**Product brief: modular pick and place line for circuit boards**

**Who needs it, and why**
- Contract electronics makers who build mixed batches and change jobs several times a week.
- They need one line of placing modules, between their paste printer and reflow oven, that puts surface-mount parts onto pasted boards. They also want to change the mix of modules later, on site.

**Parts to handle**
- At least 70 kinds on 8 mm tape and 10 on 16 or 24 mm tape (EIA-481, reels 178 and 330 mm).
- At least 40 JEDEC trays (322.6 x 135.9 x 7.62 mm) on the line at once.
- Spent tape is collected inside and emptied no more than once a shift.

**Boards**
- 60 to 550 mm wide, from 60 mm long, with parts up to 20 mm tall underneath.
- Handover to SMEMA neighbours: 900 mm above the floor's highest point, front edge fixed. Floors may be 25 mm out of level.

**Performance**
- 12,000 small parts an hour from the fastest module.
- Placing error within ±0.05 mm.
- Placing heads change without tools.

**Room and supplies**
- At most 3.7 m long, 2.5 m deep and 1.7 m high with covers shut.
- At most 6 t, loaded with parts.
- Three-phase 200 V from 32 A outlets, at most 10 kW in all; air at 5 bar; room at 15 to 30 °C.

**Safety**
- Opening any guard, or pressing any stop button, stops all motion on the line.

**Business**
- 300 lines a year.
- Premium capital equipment: buyers weigh accuracy and uptime above price, but won't pay for tooling that this volume can't carry.

## Design

**Getting the parts into 3.7 metres**

Frontage is the scarce thing. An 8 mm feeder can be 12 mm wide, so I set the slots at 12.5 mm. Its reel cradle is 16 mm wide, so cradles stand low and high in turn. Twenty slots fit a module 325 mm wide, and 45 fit one of 650.

One long frame with several gantries would be stiff, but its mix of stations would be fixed for life. I choose separate modules: two narrow and four wide, 3,250 mm together. Five wide ones would fill the same length with one head fewer. They stand on three welded bases, divided into bays of 650. Each bay's deck has three grooves and three M12 threads, so it takes one wide module or two narrow ones.

Forty trays laid flat would cover 40 x 0.323 x 0.136 = 1.76 m². A wide module's head sweeps only 0.56 x 1.08 = 0.6 m². So trays are stacked in front, and a shuttle draws one level at a time 570 mm into the head's reach. A tray on its pallet stands 9.6 mm high. The fork needs 6 mm under the next pallet and its pegs 2, so a pitch of 20 leaves 2.4 mm. Three magazines of eleven levels, one of them two trays wide, hold 44 trays. Two stand in towers on castor carts; the third is a small unit that hangs in the feeder slots.

**A head that fits the narrow module**

Twelve nozzles in a row at 12.5 mm make a head about 150 mm wide. For its end nozzle to reach the far slot, 119 mm from the middle, the head's edge would swing out to 119 + 69 + 75 = 263 mm. A narrow module has 160. So I put the nozzles on a drum, at a radius of 22.5 mm. Neighbours are 11.6 mm apart, which clears their 10 mm gears. The head is 68 mm wide and its edge reaches 120 + 34 = 154 mm.

The drum also lets one Z actuator, used over 25 mm, and one valve serve whichever nozzle is in front. Springs hold the other spindles up against a hardened plate. One motor indexes the drum and another turns all nozzles through a sun gear; split, sprung pinions take out the play. The modules carry 12, 4, 2, 2, 2 and 2 nozzles. The head hooks into a 45° dovetail and is drawn home by one lever.

I give the spindles no valves of their own, only a 0.4 mm jet. An empty nozzle then draws about 1.5 l/min of free air. The first base has 16 nozzles, so 24 l/min at worst, and its 160 l/min pump moves ideally 160 x 0.2 = 32 at 200 mbar absolute. Whether 24 are really left there must be read from the pump's curve. A pad nozzle with a 6 mm recess holds 28.3 mm² x 0.08 N/mm² = 2.26 N. A 20 g part at 2 g sideways, with friction of 0.3, needs about 1.5 N. With both axes at 2 g it needs 1.31 x 1.41 + 0.2 = 2.05 N, so the grip must be tried.

The gantry hangs under the module's top beam and leaves the table free. For 1.5 m/s a ball screw of 20 mm lead would turn at 4,500 rpm, while a 25 mm screw 1.3 m long whirls near 2,000. I take a tubular linear motor with 416 N peak. I estimate 20 kg moving, so 416 / 20 gives about 2 g. A runaway at 1.5 m/s carries 0.5 x 20 x 1.5² = 23 J into a 35 J absorber; the motor, still pushing over its 12 mm stroke, adds 416 x 0.012 = 5 J.

Each module's frame is a ring of two grey iron castings: a hollow bed with two front posts and a rear column, and a ribbed beam across their tops. Its sides stay open for the boards.

**Boards, tape and guards**

The front rail is fixed and the rear one moves on two rods and a self-locking screw, from 48 to 610 mm. The drive shaft crosses under the board. With 20 mm pulleys it would lie only 7 mm below it; with 56 mm pulleys there are 25. A 25 mm cylinder lifts a table with 491 mm² x 0.5 N/mm² = 245 N and pinches both board edges under the rails' lips.

Spent tape turns down round each feeder's sprocket. One raked blade across the module, pushed by a 32 mm cylinder with 400 N, chops it into a bin in the base.

With a waste bin drawn out, a hand could reach up its bay to the blade. So each bin has a coded switch behind the bay's back wall, and emptying one stops the line. Bins, covers, doors, stop buttons and tray units share a two-channel loop. When it opens, the amplifiers brake, and 0.3 s later drive power and air drop. At 2 g the gantry needs 1.5 / 20 = 0.075 s to stop.

Nine kilowatts at 200 V draw 26 A. I split that over two inlets, each with its own isolator, and feed the third base from behind the second one's. A steel conduit takes the mains past the bin to each isolator. The sheet edges at its rear end and in the equipment shelf behind it would chafe the cables, so plastic bushes line both. In each base a fan moves 170 m³/h past 500 W of losses, which warms the air by about 9 K.

**What three hundred lines a year allow**

That is 600 narrow and 1,200 wide beds, so sand casting suits them: 12 mm walls, draft, cored rooms and 5 mm of stock on the main milled faces. Feeder pallets and gantry slides are cast in A356 for low mass. Panels, doors and tray cases are laser-cut and folded, which needs no tooling of their own. Hoods are thermoformed in 4 mm ABS, since an injection mould for a shell 1.25 m long would never pay. Small repeated pieces such as dock sockets, 3,000 a year, do earn a mould. Drums are turned from 7075. Motors, guides, cameras, feeders for 8 and 16 mm tape, switchgear and pumps are bought.

The bases are welded, machined, fitted out and levelled. Each gantry is built on its beam. Pallet, camera and conveyor go onto the bed, the beam is lowered on, then come head, electronics and covers. Each module is set on its base, its tongue against the groove's end, and bolted. Last come tray units, feeders and end walls.

**Against the brief**

Length is 3,310 mm over the end covers and scanner holster, depth 2,222 from cart crank to rear duct, and height 1,533 with the feet fully out, against 3,700, 2,500 and 1,700: all met. Mass is estimated at 4,750 kg; heavy castings may add a tenth, which still meets 6 t, but it must be weighed.

Tape is met with 80 feeders of 8 mm for 70 kinds and 13 wider ones for 10, and trays with 44 for 40. Board width is met with 48 to 610 mm for 60 to 550, as are 25 mm of room underneath for 20, the 900 mm handover and 30 mm of levelling for 25, though on a raised base the carts' rear castors need washers and longer stems. The signal sockets for SMEMA neighbours aren't in the model yet and must be added at both ends. Board length is missed. The flat belt runs of neighbouring modules are 46 mm apart, so a board under about 95 mm can tip into the gap. Long boards have a limit too: one stop covers 240 mm in a narrow module and 560 in a wide one.

Speed is to be tested. I estimate 3.1 s a round, which gives 12 x 3,600 / 3.1 = 13,900 parts an hour. The ±0.05 mm and the emptying of bins once a shift are to be tested as well. The stop of all motion is only partly met: vacuum pumps and fans run on, and the feeders and dummy feeders have no switch, so drawing one out doesn't stop what moves behind it. Whether pumps and fans may run on is a question for the buyer, since held parts drop without vacuum. Tool-free head change is met by the lever for the head itself; the plugs for its lines are still to be detailed. The mix of modules can be changed, though a module must be unbolted from inside and craned out. Voltage is met, since pumps, amplifiers and power supplies take 200 V. Air at 5 bar gives the forces above, but the cut through the thickest tape is to be tested, as is running in a room at 15 to 30 °C. Power is estimated at 9 kW but must be measured, since the nameplates add up to about 11. Cost isn't worked out; parts, labour and tooling must be priced before release.

One weak spot I can't accept: an undocked tower tips under a modest push, so it must be moved by its cart.

Others stay open too. The small tray unit has no cart and needs a lift table or slings. The magnetic board support must be lifted out before a lane narrows by more than about 105 mm; the control must ask for that before the rail moves. The feeder pallet is bolted, not quick-change. Door catches are threaded into 2 mm sheet, and some press fits are light: their least hold must be worked out with tolerances. Bases must be carried upright. Whether such handling of unit, pallet and bases suits the buyer must be asked.

Still to be done, and not yet in the model below; all four hold up its release:

1. Ballast low in both tower carts, worked out from a loaded tower's weight and centre of gravity; the castors must carry it.
2. The stop loop led through every slot's socket; each feeder, dummy feeder and tray unit must close it at all the slots that it covers. Drawing a feeder then costs uptime.
3. A 20 mm wheel at each belt's outlet, with the drive pulley further in, the clamp bar cut back to clear it, and a roller that presses the belt round it. The gap falls to 46 - (56 - 20) / 2 = 28 mm, which a 60 mm board just bridges; lopsided boards must be tried.
4. The signal sockets for SMEMA neighbours at both ends of the line, with their wiring.

design.py (build123d, millimetres) builds the pieces and their assembly, and ends with product, the parts list, where each made piece names the folder of its shop programs. Its other words: bodies: what moves as one, the first standing still; joins: how the copies of a body hold; joints: a tree, each at 0 in the pose drawn; stops: copies that meet at the end of a range; couples: gears, screws, belts and cables; followers: pushed along until they touch; springs: their two ends; cables: drawn only; order: each copy with the way it comes from, and how far; show: about six seconds of the product at work; yearly: how many are made in a year; spec: the ratings, loads, sizes and flows of such a product; drives: what moves each axis; tools: tool points with their payload. Part 1 of 7:

FILE: design.py
"""Modular SMT pick and place line: two narrow and four wide placing modules on three bases, with tape feeders and three tray units."""

import math
from collections import defaultdict
from functools import cache
from typing import NamedTuple

from build123d import *


UP, DOWN, FRONT, BACK, LEFT, RIGHT = (0, 0, 1), (0, 0, -1), (0, -1, 0), (0, 1, 0), (-1, 0, 0), (1, 0, 0)
ORIGIN, HOME, SIDES, CUT = (0, 0, 0), Location(), (-1, 1), Mode.SUBTRACT


class Bolting(NamedTuple):
    """Like screws that point one way: thread, length, the thickness that they clamp, and the seats of their heads."""

    d: int
    length: int
    grip: float
    way: tuple
    seats: list
    head: str = "Cap"

    def at(self, *places):
        way = (places[0] * Pos(self.way)).position - places[0].position
        return self._replace(way=tuple(round(v, 6) for v in way), seats=[tuple((p * Pos(s)).position) for p in places for s in self.seats])


class Guide(NamedTuple):
    """A ball guide's catalogue sizes."""

    rail_w: float
    rail_h: float
    height: float
    block_w: float
    block_l: float
    block_bolts: Bolting
    rail_bolts: Bolting
    rail_pitch: float


class Circuit(NamedTuple):
    """A board that faces right: half its sides, the middle of its seat, and the middles of its plugs."""

    half: tuple
    seat: tuple
    plugs: dict

    @property
    def place(self):
        return Plane(self.seat, BACK, RIGHT).location

    @property
    def bolts(self):
        return Bolting(3, 10, BOARD_T, DOWN, [(*[side * (half - BOARD_HOLE_INSET) for half in self.half], BOARD_T) for side in SIDES])

    def lead(self, plug, rise):
        return [tuple((self.place * Pos(*self.plugs[plug], z)).position) for z in (BOARD_T, rise)]


# ---------------------------------------------------------------- sizes
# The line. A module's origin lies on the floor, under the middle of its door's face.
NARROW, WIDE = 325, 650
SHORT, LONG = 650, 1300
SIZE_NAME = {NARROW: "Narrow", WIDE: "Wide"}
BASE_NAME = {SHORT: "Short", LONG: "Long"}
MODULES = [NARROW, NARROW, WIDE, WIDE, WIDE, WIDE]
BASES = [SHORT, LONG, LONG]
SMALL_UNITS, TOWERS = [4], {5: "Slim", 6: "Broad"}
NARROW_FEEDERS, FEEDER_SET = {1: 20, 2: 20, 3: 40}, 20  # slots filled from the left
BLANKS, BLANK_SLOTS = {3: (41, 44), 4: (44,), 5: (41, 44)}, 3  # dummy feeders shut the free slots against a hand
MEDIUM_FEEDERS = {4: {"Medium feeder": range(23, 42, 3)}, 5: {"Medium feeder": range(29, 36, 3), "Black medium feeder": [38]}}  # slots, by module
WIDE_FEEDERS = {6: {40: "Black wide reel", 43: "Grey wide reel"}}
MODULE_GAP, FRAME_INSET, DEPTH = 5, 4.5, 1550
BOSS_GAP = 2  # between the side bosses of neighbouring beds
SHEET, PANEL, PANE_T, MOULD_WALL = 2, 1.5, 2, 3

# Screws: clearance hole; head diameter, head height and key.
CLEARANCE = {3: 3.4, 4: 4.5, 5: 5.5, 6: 6.6, 8: 9, 12: 13.5}
THREAD_PITCH = {3: 0.5, 4: 0.7, 5: 0.8, 6: 1, 8: 1.25, 12: 1.75, 16: 2}
HEADS = {"Cap": {3: (5.5, 3, 2.5), 4: (7, 4, 3), 5: (8.5, 5, 4), 6: (10, 6, 5), 8: (13, 8, 6), 12: (18, 12, 10)},
         "Button": {3: (5.7, 1.65, 2), 4: (7.6, 2.2, 2.5), 5: (9.5, 2.75, 3), 6: (10.5, 3.3, 4)}}

# Bases
BASE_Y, BASE_TOP, DECK_T, CHEEK_T = (-190, 1490), 450, 25, 8
DECK_FRONT = -150
SILL_Z, SILL_W, FLOOR_T, SHELF_T = (82, 102), 80, 3, 5
FOOT_Y, FOOT_INSET, FOOT_THREAD = (-148, 1450), (35, 180), 16
FLOOR_Z, PUMP_Z = SILL_Z[1] + FLOOR_T, SILL_Z[1] + SHELF_T
BIN_HALF, BIN_BACK, BIN_TOP, BIN_PULL_Z = 314, 520, 298, 250
LEVELLING = 30  # the line is levelled from the floor's highest point: feet and castors are drawn right in, and all come out by so much
BIN_SOLE_HALF, FOOT_TOP, FOOT_ROOM = 272, SILL_Z[1] + LEVELLING, 24  # the feet's studs stand up beside the bins
BIN_GUIDE_HALF, BIN_GUIDE_H = 274.8, 30  # the floor's edges are turned up at the slope of the bin's sides, so that it centres itself and can't jam
BIN_COATS = 0.3  # room for the paint of a bin and of the floor that it slides on
PULL_W, PULL_H = 80, 22
FASCIA_Z = (303, 422)
SOCKET_X, SOCKET_Z, SOCKET_W, SOCKET_H, SOCKET_DEPTH = 208, 348, 90, 54, 30
ISOLATOR_X, ISOLATOR_Z, ISOLATOR_HOLE = 407, 364, 30
ISOLATOR_HALF, ISOLATOR_DEPTH, ISOLATOR_BOX_DEPTH, EARTH_SEAT = (42, 38), 50, 90, (28, -22)
CONDUIT_D, CONDUIT_WALL, CONDUIT_R = 32, 1.5, 64  # the mains cross the bin's bay in it
EARTH_STUD_L = 12
CONDUIT_WAY = [(ISOLATOR_X, BASE_Y[0] + ISOLATOR_BOX_DEPTH - 6), (ISOLATOR_X, 24), (CHEEK_T + CONDUIT_D / 2, 24), (CHEEK_T + CONDUIT_D / 2, BIN_BACK)]
FED_THROUGH = [3]  # a cart stands where this base's isolator would be, so it has neither that nor a mains inlet: it is fed from behind the isolator of the base to its left
SPY_HOLE, SPY_HOLE_X = 10, {SHORT: (), LONG: (598,)}
CARD_X, CARD_Z, CARD_FIELD, CARD_DEPTH = {SHORT: (82, 292), LONG: (87, 752)}, 388, (68, 28), 3
WASTE_Y = (402, 448)  # the spent tape falls through here
DIN_Y, DIN_Z, DIN_HALF = 1200, 345, 290  # switchgear rail
SWITCHGEAR = {"Breaker": (54, 85, 75), "Contactor": (45, 80, 90), "Safety relay": (23, 100, 115), "Power supply": (85, 125, 130), "Drive supply": (85, 125, 130),
              "Line computer": (55, 130, 120), "Terminal block": (60, 55, 50), "Dump valve": (40, 90, 64)}

# Module frame
CAST_WALL, TABLE_Z, POST_T, POST_Y, COLUMN_Y = 12, 740, 24, (26, 65), 1430
DRAFT, CAST_FILLET, IRON_STOCK, ALU_STOCK, TABLE_T = 1, 5, 5, 3, 20
BEAM_Z, BEAM_LUG_Y, BEAM_INSET, CONSOLE_ROOM_Y, EYE_BOLT_Y = (1220, 1330), 130, 8, 90, (380, 1270)
END_BOSSES = [(52, 1205), (52, 965), (285, 638), (1490, 600)]

# Gantry. Its origin lies on the drum's axis, level with the raised nozzle tips.
PICK_Y, TIP_Z, NOZZLE_R = 384, 927, 22.5
HEAD_Y = STATION_Y = 501  # the head waits over the parts camera, between nozzle station and reject box
Y_REACH, X_REACH, Z_STROKE = (130, 1210), {NARROW: 120, WIDE: 280}, 25
Y_GUIDE = Guide(23, 22, 36, 48, 110, Bolting(6, 16, 8, DOWN, [(-17.5, -17.5, 44), (17.5, 17.5, 44)]), Bolting(6, 25, 13, DOWN, [(0, 0, 13)]), 60)  # ISO 12090-1, size 25
X_GUIDE = Guide(15, 10, 16, 32, 58, Bolting(3, 10, 6, DOWN, [(-12.5, -12.5, 22), (12.5, 12.5, 22)]), Bolting(3, 12, 5.5, DOWN, [(0, 0, 5.5)]), 40)  # ISO 12090-2, size 15
Y_RAIL_X, Y_RAIL_MID, Y_RAIL_LENGTH, Y_BLOCK_Y = {NARROW: 95, WIDE: 200}, 815, 1220, 145
SLIDE_Y, SLIDE_Z = (20, 200), (278, 293)
Y_SEAT_Z = TIP_Z + SLIDE_Z[1] + Y_GUIDE.height
FORCER, FORCER_Y, MAGNET_SHAFT_D, MAGNET_SHAFT_Y = 60, (30, 190), 35, (100, 1500)
MAGNET_SHAFT_Z = TIP_Z + SLIDE_Z[1] + FORCER / 2
BUFFER_X, BUFFER_Z, BUFFER_SEATS, BUFFER_THREAD = 55, 311, [(SLIDE_Y[0] + 3, FRONT), (SLIDE_Y[1] - 3, BACK)], (16, 1.5)
BUFFER_LUG, BUFFER_STROKE = 26, 12
X_BUFFER, X_BUFFER_AT, X_BUFFER_THREAD, X_BUFFER_GAP = 16, (86, 117), (5, 6), 1  # as long as it is thick
TOW_HALF, TOW_Y, TOW_Z = 7, 109, (107, 127)  # the carriage's arm, for its buffers and its cable chain
LOOP_X, LOOP_R, LOOP_ANCHOR_Y, LOOP_TOW_Y = (-70, -34), 40, 790, (120, 140)  # the Y cable chain rolls in this channel of the top beam
CHAIN_W, CHAIN_H, TROUGH_T, TROUGH_Z = 30, 12, 1.5, (BEAM_Z[0] + 2, BEAM_Z[0] + 27)
CHAIN_POST_Y = (168, 188)  # the X chain's end link is screwed to its back
LINE_PITCH, DROP_X, DROP_Y, DROP_W = 4.2, 35.5, 176, 12  # here the lines go down through the Y slide
CARRIAGE_Y, CARRIAGE_Z, HEAD_HALF = (46, 58), (58, 275), 34
X_SEAT_Y, X_RAIL_Z, X_MOTOR_Z = CARRIAGE_Y[1] + X_GUIDE.height, (153, 253), 203
X_COIL_T, X_TRACK_Y, X_TRACK_HALF, X_TRACK_ROW, X_TRACK_PITCH = 22, (81, 89), 26, 20, 60
X_BEAM_Z, X_BEAM_BACK = (130, 271), 103

# Head
SPINDLES, DRUM_NAME = [12, 4, 2, 2, 2, 2], {12: "Twelve nozzle drum", 4: "Four nozzle drum", 2: "Two nozzle drum"}
GEAR_MODULE, SUN_TEETH, PINION_TEETH, SPINDLE_TEETH = 0.5, 72, 24, 18
MOTOR_R, MOTOR_ANGLE = GEAR_MODULE * (SUN_TEETH + PINION_TEETH) / 2, {"index": 125, "rotate": 55}
DRUM_D, DRUM_Z, DRUM_NECK, DRUM_JOURNAL, DRUM_GEAR_SEAT, DRUM_SHAFT, DRUM_PITCH, DRUM_BORE = 58, (22, 82), 24, 20, 19, 17, 1, 12
PORT_Z, PORT_D, BAND_Z, BAND_T = 52, 2, (DRUM_Z[0], 58), 1.5
SPINDLE_D, SPINDLE_Z, SPINDLE_GEAR_Z, NOZZLE_H = 5, (11, 137), (129, 134), 17
SUN_Z, INDEX_GEAR_Z, GEAR_FACE, GEAR_HUB, BACKLASH = (97, 157), 159, 8, 21, 0.01
PINION_Z = {"index": INDEX_GEAR_Z, "rotate": 148}
CAM_Z, SHELF_Z, BEARING_Z, BEARING_D, DRUM_TOP = (137, 145), (168, 188), (170, 184), 30, 187.5
BEARING_SEAT_D = BEARING_D - 0.02  # N7; weight, springs and pusher all press the bearings onto the seat's floor
HEAD_BACK_Y, HEAD_TOP, PUSHER_Y = 36, 273, -36.5
LEDGE_Z, HOOK, FOOT_LAND = 64, 4, 1  # the root of the carriage's 45 degree dovetail, its depth, and the land on the head's foot
LEVER_Z, LEVER_HUB_Y, LEVER_ARM = 266, (-62, -50), 45
HEAD_PIN_Z, HEAD_PIN_D, HEAD_PIN_L, HEAD_PIN_SEAT = 131, 6, 18, 5.98
CAM_PLATE_D, CAM_PLATE_T = 58, 1.9
SPRING_WIRE, SPRING_D, SPRING_COILS, SPRING_FREE = 0.5, 6.5, 24, 60

# Conveyor. Its origin lies on the bed's table, under the board's front edge.
LANE_Y, BOARD_Z, LANE_RANGE, LANE = 575, 900, (48, 610), 250
BOARD_L, BOARD_T, BOARD_PLAY = 240, 1.6, 0.5
BELT_Z, BELT_T, BELT_Y, BELT_STRETCH, HEXAGON = BOARD_Z - TABLE_Z, 2, (0.2, 3.2), 0.02, 8
PULLEY_D, IDLER_D = 56, 20  # the large pulleys keep their shaft clear of parts that hang 25 under the board
BELT_OVERHANG, LEDGE_SETBACK = 5, 16  # the belts reach past the rails toward the next module's; their ledges end short of the wheels
PULLEY_Z, IDLER_Z = (BELT_Z - BELT_T - d / 2 for d in (PULLEY_D, IDLER_D))
RAIL_T, RAIL_TOP, LIP_Z, LIP_W, FOOT_T = 12, 167, 164.6, 5, 10
END_PLATE_Y, ROD_D, ROD_Z, LEAD_D, LEAD = 646, 16, 50, 10, 2
LIFT_Y, LIFT_TOP, LIFT_STROKE, BACKUP_T = 300, 56, 40, 3
LIFT_SUNK, LIFT_PORT_Z = 30, TABLE_Z + 30  # the cylinder hangs through the bed's table, so that the raised backup table stays under the rear belt
SENSOR_AT = (BOARD_L / 2 - 20, BELT_Z + 1.8)

# Feeder pallet and feeders
SLOT_PITCH, SLOTS = 12.5, {NARROW: 20, WIDE: 45}
PALLET_Y, PALLET_Z, PALLET_WALL_Y, PALLET_WALL_Z, PIN_Z, PLUG_Z = (10, 470), 775, 450, 864, (800, 850), 825
PLUG_HOLE, PLUG_L, STRIP_T, STRIP_SOCKET = 8, 12, 4, 5  # the feeders' plugs, and the socket strip behind the wall
T_FOOT_Y, LATCH_GROOVE_Y, LATCH_GROOVE_Z, CONNECTOR_Y, GUIDE_PIN = (20, WASTE_Y[0]), (15, 20), PALLET_Z - 3.5, PALLET_WALL_Y - 4, (4, 10)
CONNECTOR_PEG = (GUIDE_PIN[0] + 0.03, GUIDE_PIN[1] - 2)
NEST_RESERVE = 1.5  # the stroke that is left when a nozzle meets its nest, where the Z servo stops on force
STATION_X, STATION_HALF, NEST_Z, SHUTTER_T, SHUTTER_STROKE = (44, 134), 24, TIP_Z - Z_STROKE + NEST_RESERVE + 7, 1.5, 6
SHEAR_Z, CUTTER_STROKE = 728, 50  # tape cutter
SMALL_REEL, LARGE_REEL, REEL_BORE, ARBOR_D, ARBOR_DRAFT = 178, 330, 13, 12.8, 0.5  # EIA-481 reels
UPPER_REEL, LOWER_REEL, LARGE_REEL_AT = (-132, 778), (-142, 566), (-265, 705)
REEL_ARM_T, ARBOR_SLIT, ARBOR_ROOT, BARB_D, BARB_W = 4, 5.5, 10, 13.8, 6  # the arbor is split, and a barb on each half snaps out behind the reel
REEL_W, WIDE_FEEDER_HALF = {8: 11.6, 16: 22, 24: 29}, 15
TAPE_W, TAPE_PITCH, TAPE_EDGE, TAPE_Z, SPROCKET_TEETH = 24, 4, 1.75, 904, 50  # EIA-481 tape
TAPE_POCKET, TAPE_POCKET_X = 12, (-9, 11.5)  # the room under the tape for the largest pockets of EIA-481
SPROCKET_R = SPROCKET_TEETH * TAPE_PITCH / math.tau
SPROCKET_AT = (TAPE_EDGE - TAPE_W / 2, 400, TAPE_Z - SPROCKET_R)

# Hood, top cover, door and console
HOOD_LINE = [(0, 1256), (100, 1319), (230, 1368), (380, 1410), (600, 1444), (820, 1454), (1150, 1442), (DEPTH, 1402)]
HOOD_T, HOOD_EDGE_R, HOOD_DRAFT, HOOD_LEAN = 4, 11, 1.2, 8
CREASE = [(300, 1325), (DEPTH, 1388)]
SKIRT_Z, COVER_Z, SEAM = 1303, 1177, 4
SEAM_LINE = [(245, 1236), (300, SKIRT_Z), (378, 1402), (378, 1480)]
COVER_EDGE = [(-5, COVER_Z), (HOOD_T, COVER_Z), (16, SEAM_LINE[0][1]), *SEAM_LINE]
COWL_HALF, COWL_Z, COWL_H, COWL_SLOPE, LAMP_Y = 108, 1441, 44, 50, 1287
SKYLIGHT_W, SKYLIGHT_FLANK, SKYLIGHT_Y, SKYLIGHT_Z = 100, 32, (404, 930), 1341
SKYLIGHT_HOLE, SKYLIGHT_HOLE_AT = 10, (685, 1352)
BOND_LINE = 0.2  # between a skylight and the hood, but for the sill that it stands on
COVER_PIVOT, COVER_SWING, ARM_HALF = (440, 1392), 50, 20
HINGE_BARREL, HINGE_L, HINGE_SHAFT, ARM_RIB_Y = 18, 64, 12, 130
ARM_TAIL_W, ARM_TAIL_DROOP = 16, 5
DOOR_Z, DOOR_DEPTH, DOOR_PIVOT, DOOR_SWING = (925, 1172), 30, (16, 1158), 72
PANE_Z, PANE_INSET, TRIM_H, DOOR_PULL_Z, PULL_INSET = (1009, 1143), 31, 12, (945, 976), 39
DOOR_FOLD, DOOR_EYE = 6, 6.3
CONSOLE_HALF, CONSOLE_H, CONSOLE_DEPTH, CONSOLE_TILT, CONSOLE_Z, BEZEL_T = 116, 212, (62, 32), 15, 1247, 3
CONSOLE_AT = Pos(0, 0, CONSOLE_Z) * Rot(-CONSOLE_TILT, 0, 0)
STOP_AT, STOP_HOLE, BUZZER_AT, BUZZER_HOLE = (-93, 26), 22, (-28, 32), 4
GRIP_Z, GRIP_DEPTH, GRIP_GAP = 1212, 34, 2.5  # the finger room's floor and back wall, and the gap between that wall and the console
YOKE_HALF, YOKE_GAP, YOKE_DRAFT, TRUNNION, TRUNNION_PAD = 140, CONSOLE_HALF + 3, 1.5, (44, 1303), 18

# End covers
END_Y, END_Z, END_FASCIA_Z, END_FASCIA_T, END_WINDOW_T = (-18, 1540), (455, 1300), 945, 6, 4
END_NOTCH = [(303, END_Z[1]), (247, 1233, 6), (8, 1233)]
END_WINDOW = [(183, 993), (903, 993), (903, 1263), (390, 1263), (183, 1135)]
BOARD_SLOT_Y, BOARD_SLOT_Z = (570, 1190), (843, END_FASCIA_Z)
HATCH_Y, HATCH_Z, SLIT_W = (205, 445), (595, 696), 3
HOLSTER_Y, HOLSTER_Z, HOLSTER_W = (35, 175), (1062, 1182), 44

# Tray towers, carts and the small tray unit
TOWER_LEFT, TOWER_RIGHT = -295, {"Slim": 57, "Broad": 195}
TOWER_Y, TOWER_Z, TOWER_DOOR_T = (-560, -90), (467, 1242), 20
WAIST_X, WAIST_Z = -200, (895, 1013)
TIERS, TOWER_DOORS = {"lower": (468, 733), "middle": (734, 1013), "upper": (1016, 1227)}, ("lower", "upper")
TIER_PANE_Z = {"lower": (559, 715), "middle": (807, 1003), "upper": (1064, 1221)}
TOWER_PANE_X = {"Slim": (-195, 43), "Broad": (-185, 181)}
TOWER_SIGHT_X = {"Slim": [(-135, -19), (-13, 18)], "Broad": [(-125, 114)]}
FLUSH_PULL, FLUSH_PULL_AT = (26, 64), (153, 71)
CART_X, CART_Z, CART_BACK, CART_T = (TOWER_LEFT, 316), 293, -250, 3
RUNNER_W, RUNNER_L, RUNNER_Z, RUNNER_AT = 60, 280, (64, 94), [(-250, -475), (272, -555)]
CASTOR_Y, CASTOR_STEM, CROSS_Y, CROSS_TUBE = 30, {"Front": RUNNER_Z[1] - RUNNER_Z[0] + LEVELLING, "Rear": 10}, (-400, -295), 30
DOCK_LIFT = 3  # a docked cart stands on its front castors and on the dock shoe, which lifts the rear ones off the floor
TOE_X, TOE_Y, TOE_Z = 235, -40, (RUNNER_Z[0] + DOCK_LIFT, RUNNER_Z[0] + DOCK_LIFT + 10)  # the rear castors run under the base
DOCK_Y, DOCK_HALF, DOCK_Z, DOCK_WALL, DOCK_PLAY = (230, 290, 360, T_FOOT_Y[1] - 2), 32, PALLET_Z + 14, 9, 0.3  # the shoe's ramp, funnel and groove
TUNNEL_Y, TUNNEL_Z = -4, (748, DOOR_Z[0] - 3)  # the guard between a tray unit and its module
CART_BIN_X, CART_BIN_Y, CART_BIN_Z, SKID = (-28, 238), (-545, -205), (TOE_Z[1] + CROSS_TUBE, 290), (32, 20)
LOCK_X, LOCK_D, LOCK_BAR, LOCK_ROOM, CRANK_L = 233, 12, 26, 3, 106
CART_TRAVEL, TRAY_DOOR_SWING = 900, {"lower": 200, "upper": 196, "Small": 200}
KEY_COLUMN, KEY_ROW, KEY_RISE = 25, 29, 2
WIDE_KEY, SQUARE_KEY, LARGE_KEY, LARGE_KEY_PITCH = (21, 15), (14, 14), (24, 20), 42
KEYPAD_AT = {"Slim": (-183, 948), "Broad": (66, 967), "Small": (-200, 1176)}
SMALL_X, SMALL_Y, SMALL_Z, SMALL_DOOR_Z = (-268, -15), (-495, -84), (568, 1198), (843, 1157)

# Tray mechanism. Its origin lies on the floor, under the right face of the spine.
SPINE_T, SPINE_SLOT, TRAYS = 8, {"Small": 2, "Slim": 6, "Broad": 6}, {"Small": 1, "Slim": 1, "Broad": 2}
TRAY_L, TRAY_W, TRAY_H, TRAY_PLAY = 322.6, 135.9, 7.62, 0.6  # JEDEC tray
TRAY_POCKET, TRAY_POCKET_X, TRAY_POCKET_Y = 32, (-42, 0, 42), range(-133, 134, 38)
TRAY_PITCH, FORK_Z, TRAY_PALLET_T, TRAY_PALLET_L, BAY_DEPTH = 142, (893, 899), 4, 336, 2
FORK_LIFT, FORK_CLEAR = 4, 3  # the fork carries a pallet so far over its shelf, and runs so far over the table
PALLET_LUG, LUG_PLAY, LUG_LEAD = (10, 4, 1.5), 0.3, 1  # under each corner of a pallet; they straddle the ends of its ledges
LEVELS, LEVEL_PITCH, SHUTTLE_STROKE = 11, 20, 570
MAGAZINE_DROP, MAGAZINE_RISE = LEVELS // 2 * LEVEL_PITCH, {"Small": 150, "Slim": 220, "Broad": 220}  # raised, all its levels stand behind the top door
MAGAZINE_X, MAGAZINE_Y, MAGAZINE_WALL = 34, -300, 6
TRAY_LIFT_Y, FORK_Y, TRAY_WAY_Z = -390, MAGAZINE_Y + SHUTTLE_STROKE + TRAY_PALLET_L / 2, FORK_Z[1] + 19
TINE_INSET, TINE_W, TINE_L, PEG_D, PEG_H, PEG_LEAD, PEG_Y = 15, 50, 240, 8, TRAY_PALLET_T - BAY_DEPTH, 1.2, 140
HEEL_Y, HEEL_TOP, SLIDER_Y = (FORK_Y + 2, FORK_Y + 34), FORK_Z[0] + 16, (FORK_Y - 56, FORK_Y - 6)

# Boards of the 24 mm feeder and the tray units
BOARD_HOLE_INSET, BOARD_LUG = 5, 10
FEEDER_BOARD = Circuit((40, 25), (-2, 335, 828), {"supply": (25, -3), "motor": (25, 13), "winder": (-35, -1)})
TRAY_BOARD = Circuit((70, 50), (0, -250, 700), {"supply": (62, 18), "shuttle": (-12, 43), "lift": (-61, 22), "lift encoder": (-62, -8), "keys": (-20, -42), "stop": (46, -42)})


def skin_half(size):
    return (size - MODULE_GAP) / 2


def frame_half(size):
    return skin_half(size) - FRAME_INSET


def boss_half(size):
    return (size - BOSS_GAP) / 2


def slot_x(size, slot):
    return (slot - (SLOTS[size] - 1) / 2) * SLOT_PITCH


def both(half, middle=0):
    return middle - half, middle + half


def polar(radius, angle, centre=(0, 0)):
    return centre[0] + radius * math.cos(math.radians(angle)), centre[1] + radius * math.sin(math.radians(angle))


def along(point, way, distance):
    return tuple(Vector(point) + Vector(way) * distance)


def facing(point, way):
    return Plane(point, z_dir=way).location


# ---------------------------------------------------------------- sketches and features
def outline(*corners):
    """A closed sketch through (u, v) or (u, v, corner radius)."""
    with BuildSketch(mode=Mode.PRIVATE) as sketch:
        Polygon(*[c[:2] for c in corners], align=None)
        for u, v, radius in (c for c in corners if len(c) > 2 and c[2]):
            fillet(sketch.vertices().sort_by_distance((u, v, 0))[0], radius)
    return sketch.sketch


def rect(us, vs, radius=0):
    return outline((us[0], vs[0], radius), (us[1], vs[0], radius), (us[1], vs[1], radius), (us[0], vs[1], radius))


def disc(centre, d):
    with BuildSketch(mode=Mode.PRIVATE) as sketch:
        with Locations(centre):
            Circle(d / 2)
    return sketch.sketch


def flatted(d, centre=(0, 0)):
    """A motor shaft's section, with a flat 0.5 deep toward +v."""
    return disc(centre, d) & rect(both(d, centre[0]), (centre[1] - d, centre[1] + d / 2 - 0.5))


def hexagon(flats):
    return outline(*[polar(flats / math.sqrt(3), 60 * k) for k in range(6)])


def folded(t, *path):
    """The section of a bent sheet that lies to the left of the path. A bend's inside radius is t, or the corner's third number."""
    points = [Vector(p[:2]) for p in path]
    normals = [Vector(UP).cross(b - a).normalized() for a, b in zip(points, points[1:])]
    near, far = [], []
    for corner, point, before, after in zip(path, points, normals[:1] + normals, normals + normals[-1:]):
        turn, radius = round(before.cross(after).Z, 6), corner[2] if len(corner) > 2 else t
        other = point + (before + after) * (t / (1 + before.dot(after)))
        near.append((point.X, point.Y, turn and radius + t * (turn > 0)))
        far.append((other.X, other.Y, turn and radius + t * (turn < 0)))
    return outline(*near, *far[::-1])


def toothed(teeth):
    """A spur gear's section, 20 degree involute, with a tooth on +X."""
    pitch = GEAR_MODULE * teeth / 2
    base, root, tip = pitch * math.cos(math.radians(20)), pitch - 1.25 * GEAR_MODULE, pitch + GEAR_MODULE
    involute = lambda r: math.sqrt((r / base) ** 2 - 1) - math.acos(base / r)
    flank = [(r, math.degrees((math.pi * GEAR_MODULE / 2 - BACKLASH) / (2 * pitch) + involute(pitch) - involute(r))) for r in (max(base, root), pitch, tip)]
    edges = []
    for middle in (360 * k / teeth for k in range(teeth)):
        rise, fall = ([polar(r, middle + side * half) for r, half in flank] for side in SIDES)
        feet = [polar(root, middle + turn) for turn in (-flank[0][1], flank[0][1], 360 / teeth - flank[0][1])]
        edges += [Edge.make_three_point_arc(*rise), Edge.make_line(rise[2], fall[2]), Edge.make_three_point_arc(*fall[::-1]), Edge.make_line(*feet[1:])]
        if root < base:
            edges += [Edge.make_line(feet[0], rise[0]), Edge.make_line(fall[0], feet[1])]
    return Face(Wire(edges))


def prism(axis, span, *sketches, mode=Mode.ADD):
    """Extrudes sketches over a span of an axis. Their (u, v) are (y, z) for X, (x, z) for Y and (x, y) for Z."""
    plane, way = {"X": (Plane.YZ, RIGHT), "Y": (Plane.XZ, BACK), "Z": (Plane.XY, UP)}[axis]
    start = Pos(Vector(way) * min(span)) * plane.location
    extrude([start * face for sketch in sketches for face in sketch.faces()], abs(span[1] - span[0]), dir=way, mode=mode)


def drafted(axis, start, end, *sketches, draft=DRAFT, blend=0, mode=Mode.ADD):
    """As prism, but narrowing from start to end by the draft; blend rounds the end's edges."""
    plane, way = {"X": (Plane.YZ, RIGHT), "Y": (Plane.XZ, BACK), "Z": (Plane.XY, UP)}[axis]
    toward = Vector(way) * math.copysign(1, end - start)
    for face in (Pos(Vector(way) * start) * plane.location * face for sketch in sketches for face in sketch.faces()):
        solid = extrude(face if face.normal_at().dot(toward) > 0 else -face, abs(end - start), taper=draft, mode=Mode.PRIVATE if blend else mode)
        if blend:
            add(solid.fillet(blend, solid.faces().sort_by(Axis(ORIGIN, toward))[-1].edges()), mode=mode)


def block(xs, ys, zs, mode=Mode.ADD):
    with Locations((min(xs), min(ys), min(zs))):
        Box(*(abs(b - a) for a, b in (xs, ys, zs)), align=Align.MIN, mode=mode)


def rod(starts, way, d, length, mode=Mode.ADD):
    with Locations(*[facing(start, way) for start in starts]):
        Cylinder(d / 2, length, align=(Align.CENTER, Align.CENTER, Align.MIN), mode=mode)


def drill(starts, way, d, depth):
    rod(starts, way, d, depth, CUT)


def turned(*corners):
    """Revolves (radius, z) about Z."""
    revolve((Plane.XZ * outline(*corners)).faces(), Axis.Z)


def clear(*boltings, sink=0):
    """Clearance holes, with counterbores of depth sink."""
    for b in boltings:
        drill(b.seats, b.way, CLEARANCE[b.d], b.grip)
        if sink:
            drill([along(s, b.way, -sink) for s in b.seats], b.way, HEADS[b.head][b.d][0] + 1, sink)


def thread_depth(bolting):
    return bolting.length - bolting.grip + bolting.d / 2


def tap(*boltings):
    for b in boltings:
        drill([along(s, b.way, b.grip) for s in b.seats], b.way, b.d, thread_depth(b))


def door_pan(xs, zs, face_y, depth, t=PANEL):
    """An upright panel with four flanges folded to the back."""
    back = face_y + depth
    prism("Z", (zs[0] + 2.2 * t, zs[1] - 2.2 * t), folded(t, (xs[0], back), (xs[0], face_y), (xs[1], face_y), (xs[1], back)))
    prism("X", (xs[0] + 2.2 * t, xs[1] - 2.2 * t), folded(t, (back, zs[1]), (face_y, zs[1]), (face_y, zs[0]), (back, zs[0])))


def level_pan(xs, ys, face_z, rim_z, t=PANEL):
    """A level panel with four flanges folded up or down to rim_z."""
    way = 1 if rim_z > face_z else -1
    for axis, span, (a, b) in (("Y", ys, xs), ("X", xs, ys)):
        prism(axis, (span[0] + 2.2 * t, span[1] - 2.2 * t), folded(t, *[(a, rim_z), (a, face_z), (b, face_z), (b, rim_z)][::way]))


def make_screw(head, d, length):
    across, high, key = HEADS[head][d]
    crown = [(across / 2, high - d / 10), (across / 2 - d / 10, high)] if head == "Cap" else [(across / 2, 0.15 * high), (0.42 * across, 0.6 * high, d / 3), (0.3 * across, high)]
    with BuildPart() as screw:
        turned((0, -length), (d / 2, -length), (d / 2, 0), (across / 2, 0), *crown, (0, high))
        prism("Z", (0.45 * high, high), hexagon(key), mode=CUT)
    return screw.part


def fit_screws(bolts):
    """The screws that a bought part comes with, in their seats."""
    screw = make_screw(bolts.head, bolts.d, bolts.length)
    add([facing(seat, -Vector(bolts.way)) * screw for seat in bolts.seats])


def coil_spring(wire, outer, length):
    with BuildPart() as part:
        prism("Z", (0, length), disc((0, 0), outer) - disc((0, 0), outer - 2 * wire))
    return part.part


def board_outline(half):
    return rect(*map(both, half), 3)


def bare_board(half, bolts):
    with BuildPart() as part:
        prism("Z", (0, BOARD_T), board_outline(half))
        clear(bolts)
    return part.part


def circuit_window(circuit):
    """The room under a board, between the four lugs that carry its corners."""
    (a, b), (_, y, z) = circuit.half, circuit.seat
    lug = [(a + 1, b - BOARD_LUG), (a - BOARD_LUG, b - BOARD_LUG), (a - BOARD_LUG, b + 1)]
    return outline(*[(y + sy * u, z + sz * v, 4) for sy, sz in ((1, 1), (-1, 1), (-1, -1), (1, -1)) for u, v in lug[::sy * sz]])


# ---------------------------------------------------------------- module frame
# Screws on what moves or shakes are set with thread lock. Blocks and units are drawn with one or two each, and rails and magnet tracks as one with all of theirs
BED_BOLTS = Bolting(12, 30, CAST_WALL, DOWN, [(0, 1465, BASE_TOP + CAST_WALL)])
MAGNET_SEAT_D, MAGNET_SEAT_Z = MAGNET_SHAFT_D + 0.2, MAGNET_SHAFT_Z + 0.1  # a screw locks the shaft on the floor of its seats
SHAFT_LOCK = Bolting(8, 30, 0, DOWN, [(0, 1452, MAGNET_SHAFT_Z + MAGNET_SHAFT_D / 2 + 30)])
HOOD_BOLTS = Bolting(5, 12, HOOD_T, DOWN, [(-70, 1220, COWL_Z), (70, 1510, COWL_Z)], "Button")
TROUGH_BOLTS = Bolting(5, 10, TROUGH_T, UP, [(-88, y, Y_SEAT_Z - TROUGH_T) for y in (148, 178)], "Button")
REAR_FLANGE, REAR_BOLT_Z = 20, 1000
BOARD_SEAT_Y, BOARD_MID_Z, PLUG_Y = COLUMN_Y + CAST_WALL + 8, 1105, 1533
AMPLIFIER_BOLTS = Bolting(5, 12, 3, FRONT, [(0, BOARD_SEAT_Y + 3, 958)], "Button")
BOARD_AT = Pos(0, BOARD_SEAT_Y, BOARD_MID_Z) * Rot(-90, 0, 0)
BOARD_BOLTS = Bolting(3, 10, BOARD_T, DOWN, [(side * 74, side * 44, BOARD_T) for side in SIDES])
PALLET_BOLTS = Bolting(8, 30, 17, DOWN, [(-88, 60, TABLE_Z + 17), (88, 310, TABLE_Z + 17)])
CAMERA_BOLTS = Bolting(6, 16, 8, DOWN, [(33, STATION_Y, TABLE_Z + 8)])
STATION_BOLTS = Bolting(6, 16, 8, DOWN, [(sum(STATION_X) / 2, STATION_Y - 8, TABLE_Z + 8)])
LANE_AT = Pos(0, LANE_Y, TABLE_Z)
RAIL_BOLTS = Bolting(6, 20, FOOT_T, DOWN, [(side * 60, -28, FOOT_T) for side in SIDES])
END_PLATE_BOLTS = Bolting(6, 20, FOOT_T, DOWN, [(side * 60, END_PLATE_Y + 28, FOOT_T) for side in SIDES])
LIFT_BOLTS = Bolting(6, 20, FOOT_T, DOWN, [(0, LIFT_Y + side * 55, FOOT_T) for side in SIDES])
BOARD_HALF, BOARD_POSTS = (80, 50), [(x, y) for x in (-74, 0, 74) for y in (-44, 44)]
HEADERS = {  # the middles of the module board's plugs
    "console": (-58, -43), "lamp": (-37, -43), "door": (-17, -43), "fan": (11, -43), "camera": (26, -43), "pallet": (51, -43),
    "clamp": (-58, 43), "cutter": (-39, 43), "shutter": (-23, 43), "sensor": (-10, 43), "width motor": (16, 43), "belt motor": (42, 43), "supply": (72, 0)}
SWITCH_D, SWITCH_H, SWITCH_GAP, SWITCH_REACH = 18, 12, 2, 34
SWITCH_STUD = 7.5  # ends inside a base's cheek
SWITCH_AT = {"door": (SHEET + SWITCH_REACH, 960), "cover": (HOOD_T + SWITCH_REACH, 1195)}  # on the right post, behind each guard's free edge
CABLE_WAY_Z, RISER_Y, PALLET_PLUG = 1000, (1490, 1538), (-42, 500)
TABLE_CABLE_WAYS, CABLE_HOLE = [(0, 180), (0, STATION_Y), PALLET_PLUG], 20
CABLE_WAY_D, ROOF_CABLE_WAY, ROOF_HOLE, SIDE_TAPPED, EYE_BOLT = 50, (sum(LOOP_X) / 2, RISER_Y[0] + 15), 26, 14, (12, 22)
Y_ROOM = (BEAM_LUG_Y - 3, COLUMN_Y + 3)
FAN_AT, FAN_CUTOUT, FAN_DEPTH = (55, 1125), 92, 36
TRACK_W, TRACK_H, TONGUE_Y = 40, 4, (20, 370)  # the tongue under the bed slides along the deck's groove and butts on its end
KEY_W, KEY_H, RAIL_KEY_Y, STATION_KEY_Y = 8, 3, -6, STATION_Y + 12  # ribs that locate the fixed rail and the nozzle station in grooves of the table
CAMERA_DOWELS, DOWEL = [(-15, STATION_Y - 15, TABLE_Z), (25, STATION_Y + 15, TABLE_Z)], (4, 5)
HOOD_LEDGE_Y = (345, 1000)  # the hood's skirt stands on the paint of these ledges of the top beam


def beam_bolts(size):
    x = frame_half(size) - 14
    return Bolting(8, 30, 16, DOWN, [(*at, BEAM_Z[0] + 16) for at in ((-x, 46), (x, 46), (36, 1505))])


def rear_bolts(size):
    return Bolting(5, 12, PANEL, FRONT, [(x, DEPTH + PANEL, REAR_BOLT_Z) for x in both(frame_half(size) - POST_T / 2)], "Button")


def y_rail_places(size, y=Y_RAIL_MID, z=Y_SEAT_Z):
    return [Plane((side * Y_RAIL_X[size], y, z), BACK, DOWN).location for side in SIDES]


def x_rail_places():
    return [Plane((0, X_SEAT_Y, z), RIGHT, FRONT).location for z in X_RAIL_Z]


def x_length(size):
    return 2 * (X_REACH[size] + HEAD_HALF)


def rail_bolts(guide, length):
    count = math.ceil(length / guide.rail_pitch)
    return guide.rail_bolts.at(*[Pos((k - (count - 1) / 2) * guide.rail_pitch, 0, 0) for k in range(count)])


def bed_form(size):
    """The bed's outside as cast, parted at x = 0, with stock on sole, table, tops and back."""
    half, s, lug_z = frame_half(size), IRON_STOCK, DOOR_PIVOT[1] + 10
    table, top = TABLE_Z + s, BEAM_Z[0] + s
    profile = outline((0, BASE_TOP - s, 6), (DEPTH + s, BASE_TOP - s, 4), (DEPTH + s, top, 4), (COLUMN_Y, top, 4), (COLUMN_Y, table, 14), (220, table, 14), (220, 850, 20),
                      (POST_Y[1], 920, 20), (POST_Y[1], top, 4), (POST_Y[0], top, 4), (POST_Y[0], lug_z, 7), (6, lug_z, 10), (6, 1010, 20), (0, 990, 20))
    with BuildPart() as part:
        for side in SIDES:
            drafted("X", side * half, 0, profile, draft=-DRAFT)
            drafted("X", side * half, side * (size / 2 + s), *[disc(at, 24) for at in END_BOSSES], draft=3)
    return part.part


def bed_rooms(size, reach=12):
    """What cores keep open: the box with its windows, the electronics bay, and the room between the posts."""
    half, floor, roof = frame_half(size), BASE_TOP + CAST_WALL, TABLE_Z - TABLE_T
    span, below, above = half - POST_T, BASE_TOP - reach, TABLE_Z + reach
    with BuildPart() as part:
        prism("Y", (CAST_WALL, DEPTH + reach), rect(both(half - CAST_WALL), (floor, roof), 8))
        fillet(part.faces().sort_by(Axis.Y)[0].edges(), CAST_FILLET)
        prism("X", both(half), outline((200, roof), (220, roof - 12), (470, roof - 12), (490, roof)), mode=CUT)
        prism("Y", (COLUMN_Y + CAST_WALL, DEPTH + reach), rect(both(span), (TABLE_Z, BEAM_Z[0] - 25), 8))
        fillet(part.faces(Select.LAST).sort_by(Axis.Y)[0].edges(), CAST_FILLET)
        drafted("Y", COLUMN_Y + CAST_WALL, BOARD_SEAT_Y + 4, *[disc((x, BOARD_MID_Z - y), 12) for x, y in BOARD_POSTS], *[rect(both(100), both(10, z), 5) for z in (775, 958)], draft=8, mode=CUT)
        for side in SIDES:
            drafted("X", side * span, side * (half + reach), *[rect((y, y + 280), (510, 680), 40) for y in (380, 750, 1120)], draft=3)
        prism("Z", (below, floor), rect(both(span - 4), WASTE_Y, 10), *[rect(both(span - 30), (y, y + 380), 40) for y in (540, 1000)])
        prism("Z", (roof - 20, above), rect(both(span - 4), WASTE_Y, 10), *[rect(both(span - 40), ys, 30) for ys in ((610, 780), (970, 1190), (1310, 1400))])
        prism("Z", (roof, TABLE_Z), outline((-100, DEPTH + reach), (-100, DEPTH - 28, 8), (-40, DEPTH - 28, 8), (-40, DEPTH + reach)))
        prism("Z", (BEAM_Z[0] - 25, BEAM_Z[0] + reach), rect(LOOP_X, RISER_Y, 6))
        prism("Y", (-reach, 240 + reach), outline((-span, BEAM_Z[0] + reach), (-span, TABLE_Z + IRON_STOCK, 5), (span, TABLE_Z + IRON_STOCK, 5), (span, BEAM_Z[0] + reach)))
    return part.part


def bed_seats(size):
    """The milled faces: the way that each looks, and the box that is cleared in front of it."""
    half, out = frame_half(size), 25
    xs, ys, zs = both(half + out), (-out, DEPTH + out), (BASE_TOP - out, BEAM_Z[0] + out)
    return [(UP, xs, (222, COLUMN_Y - 22), (TABLE_Z, TABLE_Z + out)), (UP, xs, ys, (BEAM_Z[0], zs[1])), (BACK, xs, (DEPTH, ys[1]), zs),
            (DOWN, xs, ys, (zs[0], BASE_TOP - TRACK_H)), (FRONT, xs, (-out, SHEET), (DOOR_Z[0] - 5, 1020)),
            (LEFT, (xs[0], -boss_half(size)), ys, zs), (RIGHT, (boss_half(size), xs[1]), ys, zs)]


def bed_pockets(size):
    """Outline and floor of the seats for pallet, moving blade, fixed blade and cutter cylinder, of the clamp cylinder's window, and of the grooves for fixed rail and nozzle station."""
    half = blade_half(size) + 0.1
    grooves = [(both(size / 2 + KEY_W), LANE_Y + RAIL_KEY_Y), ((STATION_X[0] - 3.1, STATION_X[1] + 3.1), STATION_KEY_Y)]
    slide_way = outline(*blade_back(half, BLADE_LEG_W + 2, 9, 8), *[(x, FIXED_BLADE_Y[1] + 9, 8) for x in (half, -half)])
    return [(rect(both(frame_half(size) - POST_T - 0.2), (-60, 280), 32), TABLE_Z), (slide_way, SHEAR_Z),
            (rect(both(half), FIXED_BLADE_Y, 5), FIXED_BLADE_Z[0]), (rect(both(CUTTER_HALF + 0.1), (CUTTER_CASE_Y[0], MOVING_BLADE_Y[0]), 5), CUTTER_CASE_Z[0]),
            (clamp_cylinder_section(LANE_Y, 0.5), TABLE_Z - TABLE_T - 5), *[(rect(xs, both(KEY_W / 2 + 0.05, y), 3), TABLE_Z - KEY_H - 0.5) for xs, y in grooves]]


def tongue():
    return rect(both(TRACK_W / 2 - 0.1), TONGUE_Y, 12)


def door_relief(size, side):
    """Clears the door's fold at a post's corner."""
    half = frame_half(size)
    return outline((side * (half - 12), -2), (side * (half + 2), -2), (side * (half + 2), 12))


def bay_seat():
    return rect(both(115), (752, 1175), 20)


def bed_bolts(size):
    return [beam_bolts(size), AMPLIFIER_BOLTS, BOARD_BOLTS.at(BOARD_AT), PALLET_BOLTS, CAMERA_BOLTS, STATION_BOLTS, CUTTER_BOLTS, blade_bolts(size),
            rear_bolts(size), *[bolts.at(LANE_AT) for bolts in (RAIL_BOLTS, END_PLATE_BOLTS, LIFT_BOLTS)]]


def bed(size):
    """A hollow iron box with two front posts and a rear column that houses the electronics. Its side windows take slings"""
    with BuildPart() as part:
        add(bed_form(size))
        add(bed_rooms(size), mode=CUT)
        for _, *box in bed_seats(size):
            block(*box, CUT)
        for pocket, floor in bed_pockets(size):
            prism("Z", (floor, TABLE_Z + 25), pocket, mode=CUT)
        prism("Z", (BASE_TOP - TRACK_H, BASE_TOP), rect(both(size), (-50, DEPTH + 50)) - tongue(), mode=CUT)
        prism("Y", (BOARD_SEAT_Y, DEPTH), bay_seat(), mode=CUT)
        prism("Z", (TABLE_Z - 35, TABLE_Z), *[disc(at, CABLE_HOLE) for at in TABLE_CABLE_WAYS], mode=CUT)
        drill([(0, COLUMN_Y + CAST_WALL, CABLE_WAY_Z)], FRONT, CABLE_WAY_D, 2 * CAST_WALL)
        for side in SIDES:
            prism("Z", (DOOR_Z[0] - 5, BEAM_Z[0]), door_relief(size, side), mode=CUT)
            drill([(side * frame_half(size), *DOOR_PIVOT), *[(side * boss_half(size), *at) for at in END_BOSSES]], (-side, 0, 0), 5, SIDE_TAPPED)
        drill([(frame_half(size), *at) for at in SWITCH_AT.values()], LEFT, 6, POST_T)
        drill(CAMERA_DOWELS, DOWN, DOWEL[0], 2 * DOWEL[1])
        clear(BED_BOLTS)
        tap(*bed_bolts(size))
    return part.part


def top_beam_form(size):
    """The beam's outside as cast, parted at its underside, with stock on rail seats, feet and hood posts."""
    half, (low, top), s = skin_half(size) - BEAM_INSET, BEAM_Z, IRON_STOCK
    parting, notch, (y, z) = Y_SEAT_Z - s, frame_half(size) - 28, COVER_PIVOT
    ears = [(-half, POST_Y[0], 4), (-notch, POST_Y[0], 4), (-notch, CONSOLE_ROOM_Y, 10), (notch, CONSOLE_ROOM_Y, 10), (notch, POST_Y[0], 4), (half, POST_Y[0], 4)]
    with BuildPart() as part:
        drafted("Z", parting, top, outline(*ears, (half, DEPTH + s, 4), (-half, DEPTH + s, 4)))
        prism("X", both(size), outline((POST_Y[0], 1255), (110, 1298), (220, top), (POST_Y[0], top)), mode=CUT)
        drafted("Z", parting, low - s, outline(*ears, (half, BEAM_LUG_Y, 4), (-half, BEAM_LUG_Y, 4)), rect(both(half), (COLUMN_Y, DEPTH + s), 4))
        drafted("Z", top, Y_SEAT_Z, *[rect(xs, (COLUMN_Y + 42, DEPTH - 10), 8) for xs in ((CAST_WALL - half, -84), (-20, 58), (82, half - CAST_WALL))], draft=1.5, blend=CAST_FILLET, mode=CUT)
        drafted("Z", parting, SKIRT_Z - 0.1, *[rect(both(7, x), both(15, ledge), 4) for x in both(half - 0.5) for ledge in HOOD_LEDGE_Y])
        drafted("Z", top, z + 15, rect((ARM_HALF + 1, ARM_HALF + 41), both(20, y), 6), draft=1.5)
        drafted("Z", top, COWL_Z - HOOD_T + s, *[disc(seat[:2], 23) for seat in HOOD_BOLTS.seats], draft=1.5)
    return part.part


def top_beam_rooms(size):
    """What a core keeps open from below: the channel for motor and cables, and the cells between the ribs."""
    half, rail_x, parting, roof = skin_half(size) - BEAM_INSET, Y_RAIL_X[size], Y_SEAT_Z - IRON_STOCK, BEAM_Z[1] - CAST_WALL
    cells = [sorted((side * a, side * b)) for side, inner in zip(SIDES, (82, 55)) for a, b in ((inner, rail_x - 14), (rail_x + 14, half - CAST_WALL)) if b > a]
    with BuildPart() as part:
        drafted("Z", parting, roof, rect((LOOP_X[0] - 2, FORCER / 2 + 15), (BEAM_LUG_Y, COLUMN_Y), 8), draft=1.5, blend=CAST_FILLET)
        prism("X", both(half), outline((BEAM_LUG_Y - 5, 1288), (225, roof), (BEAM_LUG_Y - 5, BEAM_Z[1])), mode=CUT)
        drafted("Z", BEAM_Z[0] - IRON_STOCK, roof, rect((LOOP_X[0] - 2, LOOP_X[1] + 2), (COLUMN_Y - 20, RISER_Y[1] + 2), 8), draft=1.5, blend=CAST_FILLET - 1)
        drafted("Z", parting, roof, *[rect(xs, (y0, y0 + 285), 10) for xs in cells for y0 in range(235, 1400, 297)], draft=1.5, blend=CAST_FILLET)
    return part.part


def top_beam_seats(size):
    xs, ys, low, post = both(size / 2 + 25), (0, DEPTH + 25), BEAM_Z[0] - 25, COWL_Z - HOOD_T
    return [(DOWN, xs, ys, (low, BEAM_Z[0])), (DOWN, xs, Y_ROOM, (low, Y_SEAT_Z)), (BACK, xs, (DEPTH, ys[1]), (low, post)), (UP, xs, (1100, ys[1]), (post, post + 25))]


def eye_bolts(size):
    return [(x, y, BEAM_Z[1]) for x in both(Y_RAIL_X[size]) for y in EYE_BOLT_Y]


def top_beam_bolts(size):
    return rail_bolts(Y_GUIDE, Y_RAIL_LENGTH).at(*y_rail_places(size)), TROUGH_BOLTS, HOOD_BOLTS

def top_beam(size):
    """A ribbed iron roof with the Y rails' seats on its underside"""
    with BuildPart() as part:
        add(top_beam_form(size))
        add(top_beam_rooms(size), mode=CUT)
        for _, *box in top_beam_seats(size):
            block(*box, CUT)
        drill([(*ROOF_CABLE_WAY, BEAM_Z[1])], DOWN, ROOF_HOLE, CAST_WALL)
        drill(eye_bolts(size), DOWN, *EYE_BOLT)
        drill([(ARM_HALF + 1, *COVER_PIVOT)], RIGHT, HINGE_BARREL, 40)
        drill([(0, DEPTH, MAGNET_SEAT_Z)], FRONT, MAGNET_SEAT_D, DEPTH - MAGNET_SHAFT_Y[0])
        drill([along(seat, DOWN, 3) for seat in SHAFT_LOCK.seats], UP, 15, 45)
        clear(beam_bolts(size), sink=100)
        tap(SHAFT_LOCK, *top_beam_bolts(size))
    return part.part


def rear_cover(size):
    """Closes the electronics bay. Its flanges lap the column's sides, and the bare seats of its screws earth it"""
    half, low, back = skin_half(size) - 0.5, BASE_TOP + 5, DEPTH + PANEL
    vents = [rect(both(45, x), both(3, z), 2) for x in (-60, 60) for z in range(800, 980, 20)]
    with BuildPart() as part:
        prism("Z", (low, SKIRT_Z - 5), folded(PANEL, (half, back - REAR_FLANGE), (half, back), (-half, back), (-half, back - REAR_FLANGE)))
        prism("Y", (DEPTH, back), rect(both(half - 2.5 * PANEL), (low, HOOD_LINE[-1][1] - 2), 6))
        prism("Y", (DEPTH, back), rect(*[both(FAN_CUTOUT / 2, at) for at in FAN_AT], 1), *vents, mode=CUT)
        clear(rear_bolts(size))
    return part.part


def clip_in_fan(cutout):
    half, slots = cutout / 2, cutout // 20
    with BuildPart() as part:
        prism("Y", (-FAN_DEPTH, 0), rect(both(half), both(half), 1))
        prism("Y", (0, 6), rect(both(half + 8), both(half + 8), 4))
        prism("Y", (-FAN_DEPTH, 0), disc((0, 0), cutout - 6) - disc((0, 0), 34), mode=CUT)
        prism("Y", (0, 6), *[rect(both(half - 6), both(3, 9 * k)) for k in range(-slots, slots + 1)], mode=CUT)
    return part.part


def make_filter_fan():
    return clip_in_fan(FAN_CUTOUT)


def make_base_fan():
    return clip_in_fan(BASE_FAN_CUTOUT)


def make_servo_amplifier():
    with BuildPart() as part:
        block(both(110), (BOARD_SEAT_Y, BOARD_SEAT_Y + 3), (TABLE_Z, 968))
        block(both(110), (BOARD_SEAT_Y, PLUG_Y - 6), (TABLE_Z, 946))
        prism("Y", both(6, PLUG_Y), *[rect(both(10, x), (820, 900)) for x in range(-80, 81, 40)])
        clear(AMPLIFIER_BOLTS)
    return part.part


def make_module_board():
    """Inputs, outputs and 24 V distribution of one module"""
    return bare_board(BOARD_HALF, BOARD_BOLTS)


# ---------------------------------------------------------------- gantry
FORCER_BOLTS = Bolting(6, 16, 8, UP, [(18, FORCER_Y[0] + 10, SLIDE_Z[1] - 8), (-18, FORCER_Y[1] - 10, SLIDE_Z[1] - 8)])
COIL_BOLTS = Bolting(4, 12, 6, BACK, [(side * 20, CARRIAGE_Y[1] - 6, X_MOTOR_Z) for side in SIDES])
MARK_BOLTS = Bolting(4, 12, 6, BACK, [(0, CARRIAGE_Y[1] - 6, 85)])
MARK_DOWELS = [(side * 12, CARRIAGE_Y[1], MARK_BOLTS.seats[0][2] + side * 10) for side in SIDES]


def track_bolts(size):
    """A row along each edge holds the track against the pull of the coil's iron."""
    count = round(x_length(size) / X_TRACK_PITCH)
    seats = [((k - (count - 1) / 2) * X_TRACK_PITCH, X_TRACK_Y[1] - 3.5, z) for k in range(count) for z in both(X_TRACK_ROW, X_MOTOR_Z)]
    return Bolting(4, 12, 3.5, BACK, seats)


def rail_section(guide, play=0):
    w, h = guide.rail_w / 2 + play, guide.rail_h
    flank = [(w, 0), (w, 0.4 * h), (w - 0.15 * h, 0.55 * h), (w - 0.15 * h, 0.65 * h), (w, 0.8 * h), (w, h + play)]
    return outline(*flank, *[(-u, v) for u, v in flank[::-1]])


def guide_rail(guide, length):
    with BuildPart() as part:
        prism("X", both(length / 2), rail_section(guide))
        clear(rail_bolts(guide, length), sink=guide.rail_h)
        fit_screws(rail_bolts(guide, length))
    return part.part


def guide_block(guide):
    """The steel body between two end caps with their wipers, and a grease nipple."""
    half, low, over = guide.block_l / 2, 0.3 * guide.rail_h, guide.height - guide.rail_h
    with BuildPart() as part:
        block(both(0.75 * half), both(guide.block_w / 2), (low, guide.height))
        block(both(half), both(guide.block_w / 2 - 0.5), (low, guide.height - 0.5))
        rod([(-half, guide.block_w / 4, guide.height - over / 2)], LEFT, over / 2, over / 2)
        prism("X", both(half), rail_section(guide, 0.03), mode=CUT)
        tap(guide.block_bolts)
    return part.part


def make_y_rail():
    return guide_rail(Y_GUIDE, Y_RAIL_LENGTH)


def make_y_block():
    return guide_block(Y_GUIDE)


def x_rail(size):
    return guide_rail(X_GUIDE, x_length(size))


def make_x_block():
    return guide_block(X_GUIDE)


def make_y_magnet_shaft():
    with BuildPart() as part:
        rod([(0, MAGNET_SHAFT_Y[0], MAGNET_SHAFT_Z)], BACK, MAGNET_SHAFT_D, MAGNET_SHAFT_Y[1] - MAGNET_SHAFT_Y[0])
    return part.part


def chain_z():
    """The middles of the Y chain's lower and upper run."""
    low = TROUGH_Z[0] + TROUGH_T + CHAIN_H / 2
    return low, low + 2 * LOOP_R


def make_y_forcer():
    """Its arm tows the cable chain."""
    top, seat = SLIDE_Z[1] + FORCER, chain_z()[1] - CHAIN_H / 2 - TIP_Z
    with BuildPart() as part:
        prism("Y", FORCER_Y, rect(both(FORCER / 2), (SLIDE_Z[1], top), 2))
        prism("Y", FORCER_Y, disc((0, SLIDE_Z[1] + FORCER / 2), MAGNET_SHAFT_D + 2), mode=CUT)
        prism("Y", LOOP_TOW_Y, folded(3, (-20, top), (-20, seat), ((sum(LOOP_X) - CHAIN_W) / 2, seat)))
        chain_end(LOOP_TOW_Y, seat)
        tap(FORCER_BOLTS)
    return part.part


def chain_end(ys, floor):
    """The two cheeks of the Y chain's end link."""
    prism("Y", ys, *[rect(both(1, x), (floor, floor + CHAIN_H)) for x in both(CHAIN_W / 2 - 1, sum(LOOP_X) / 2)])
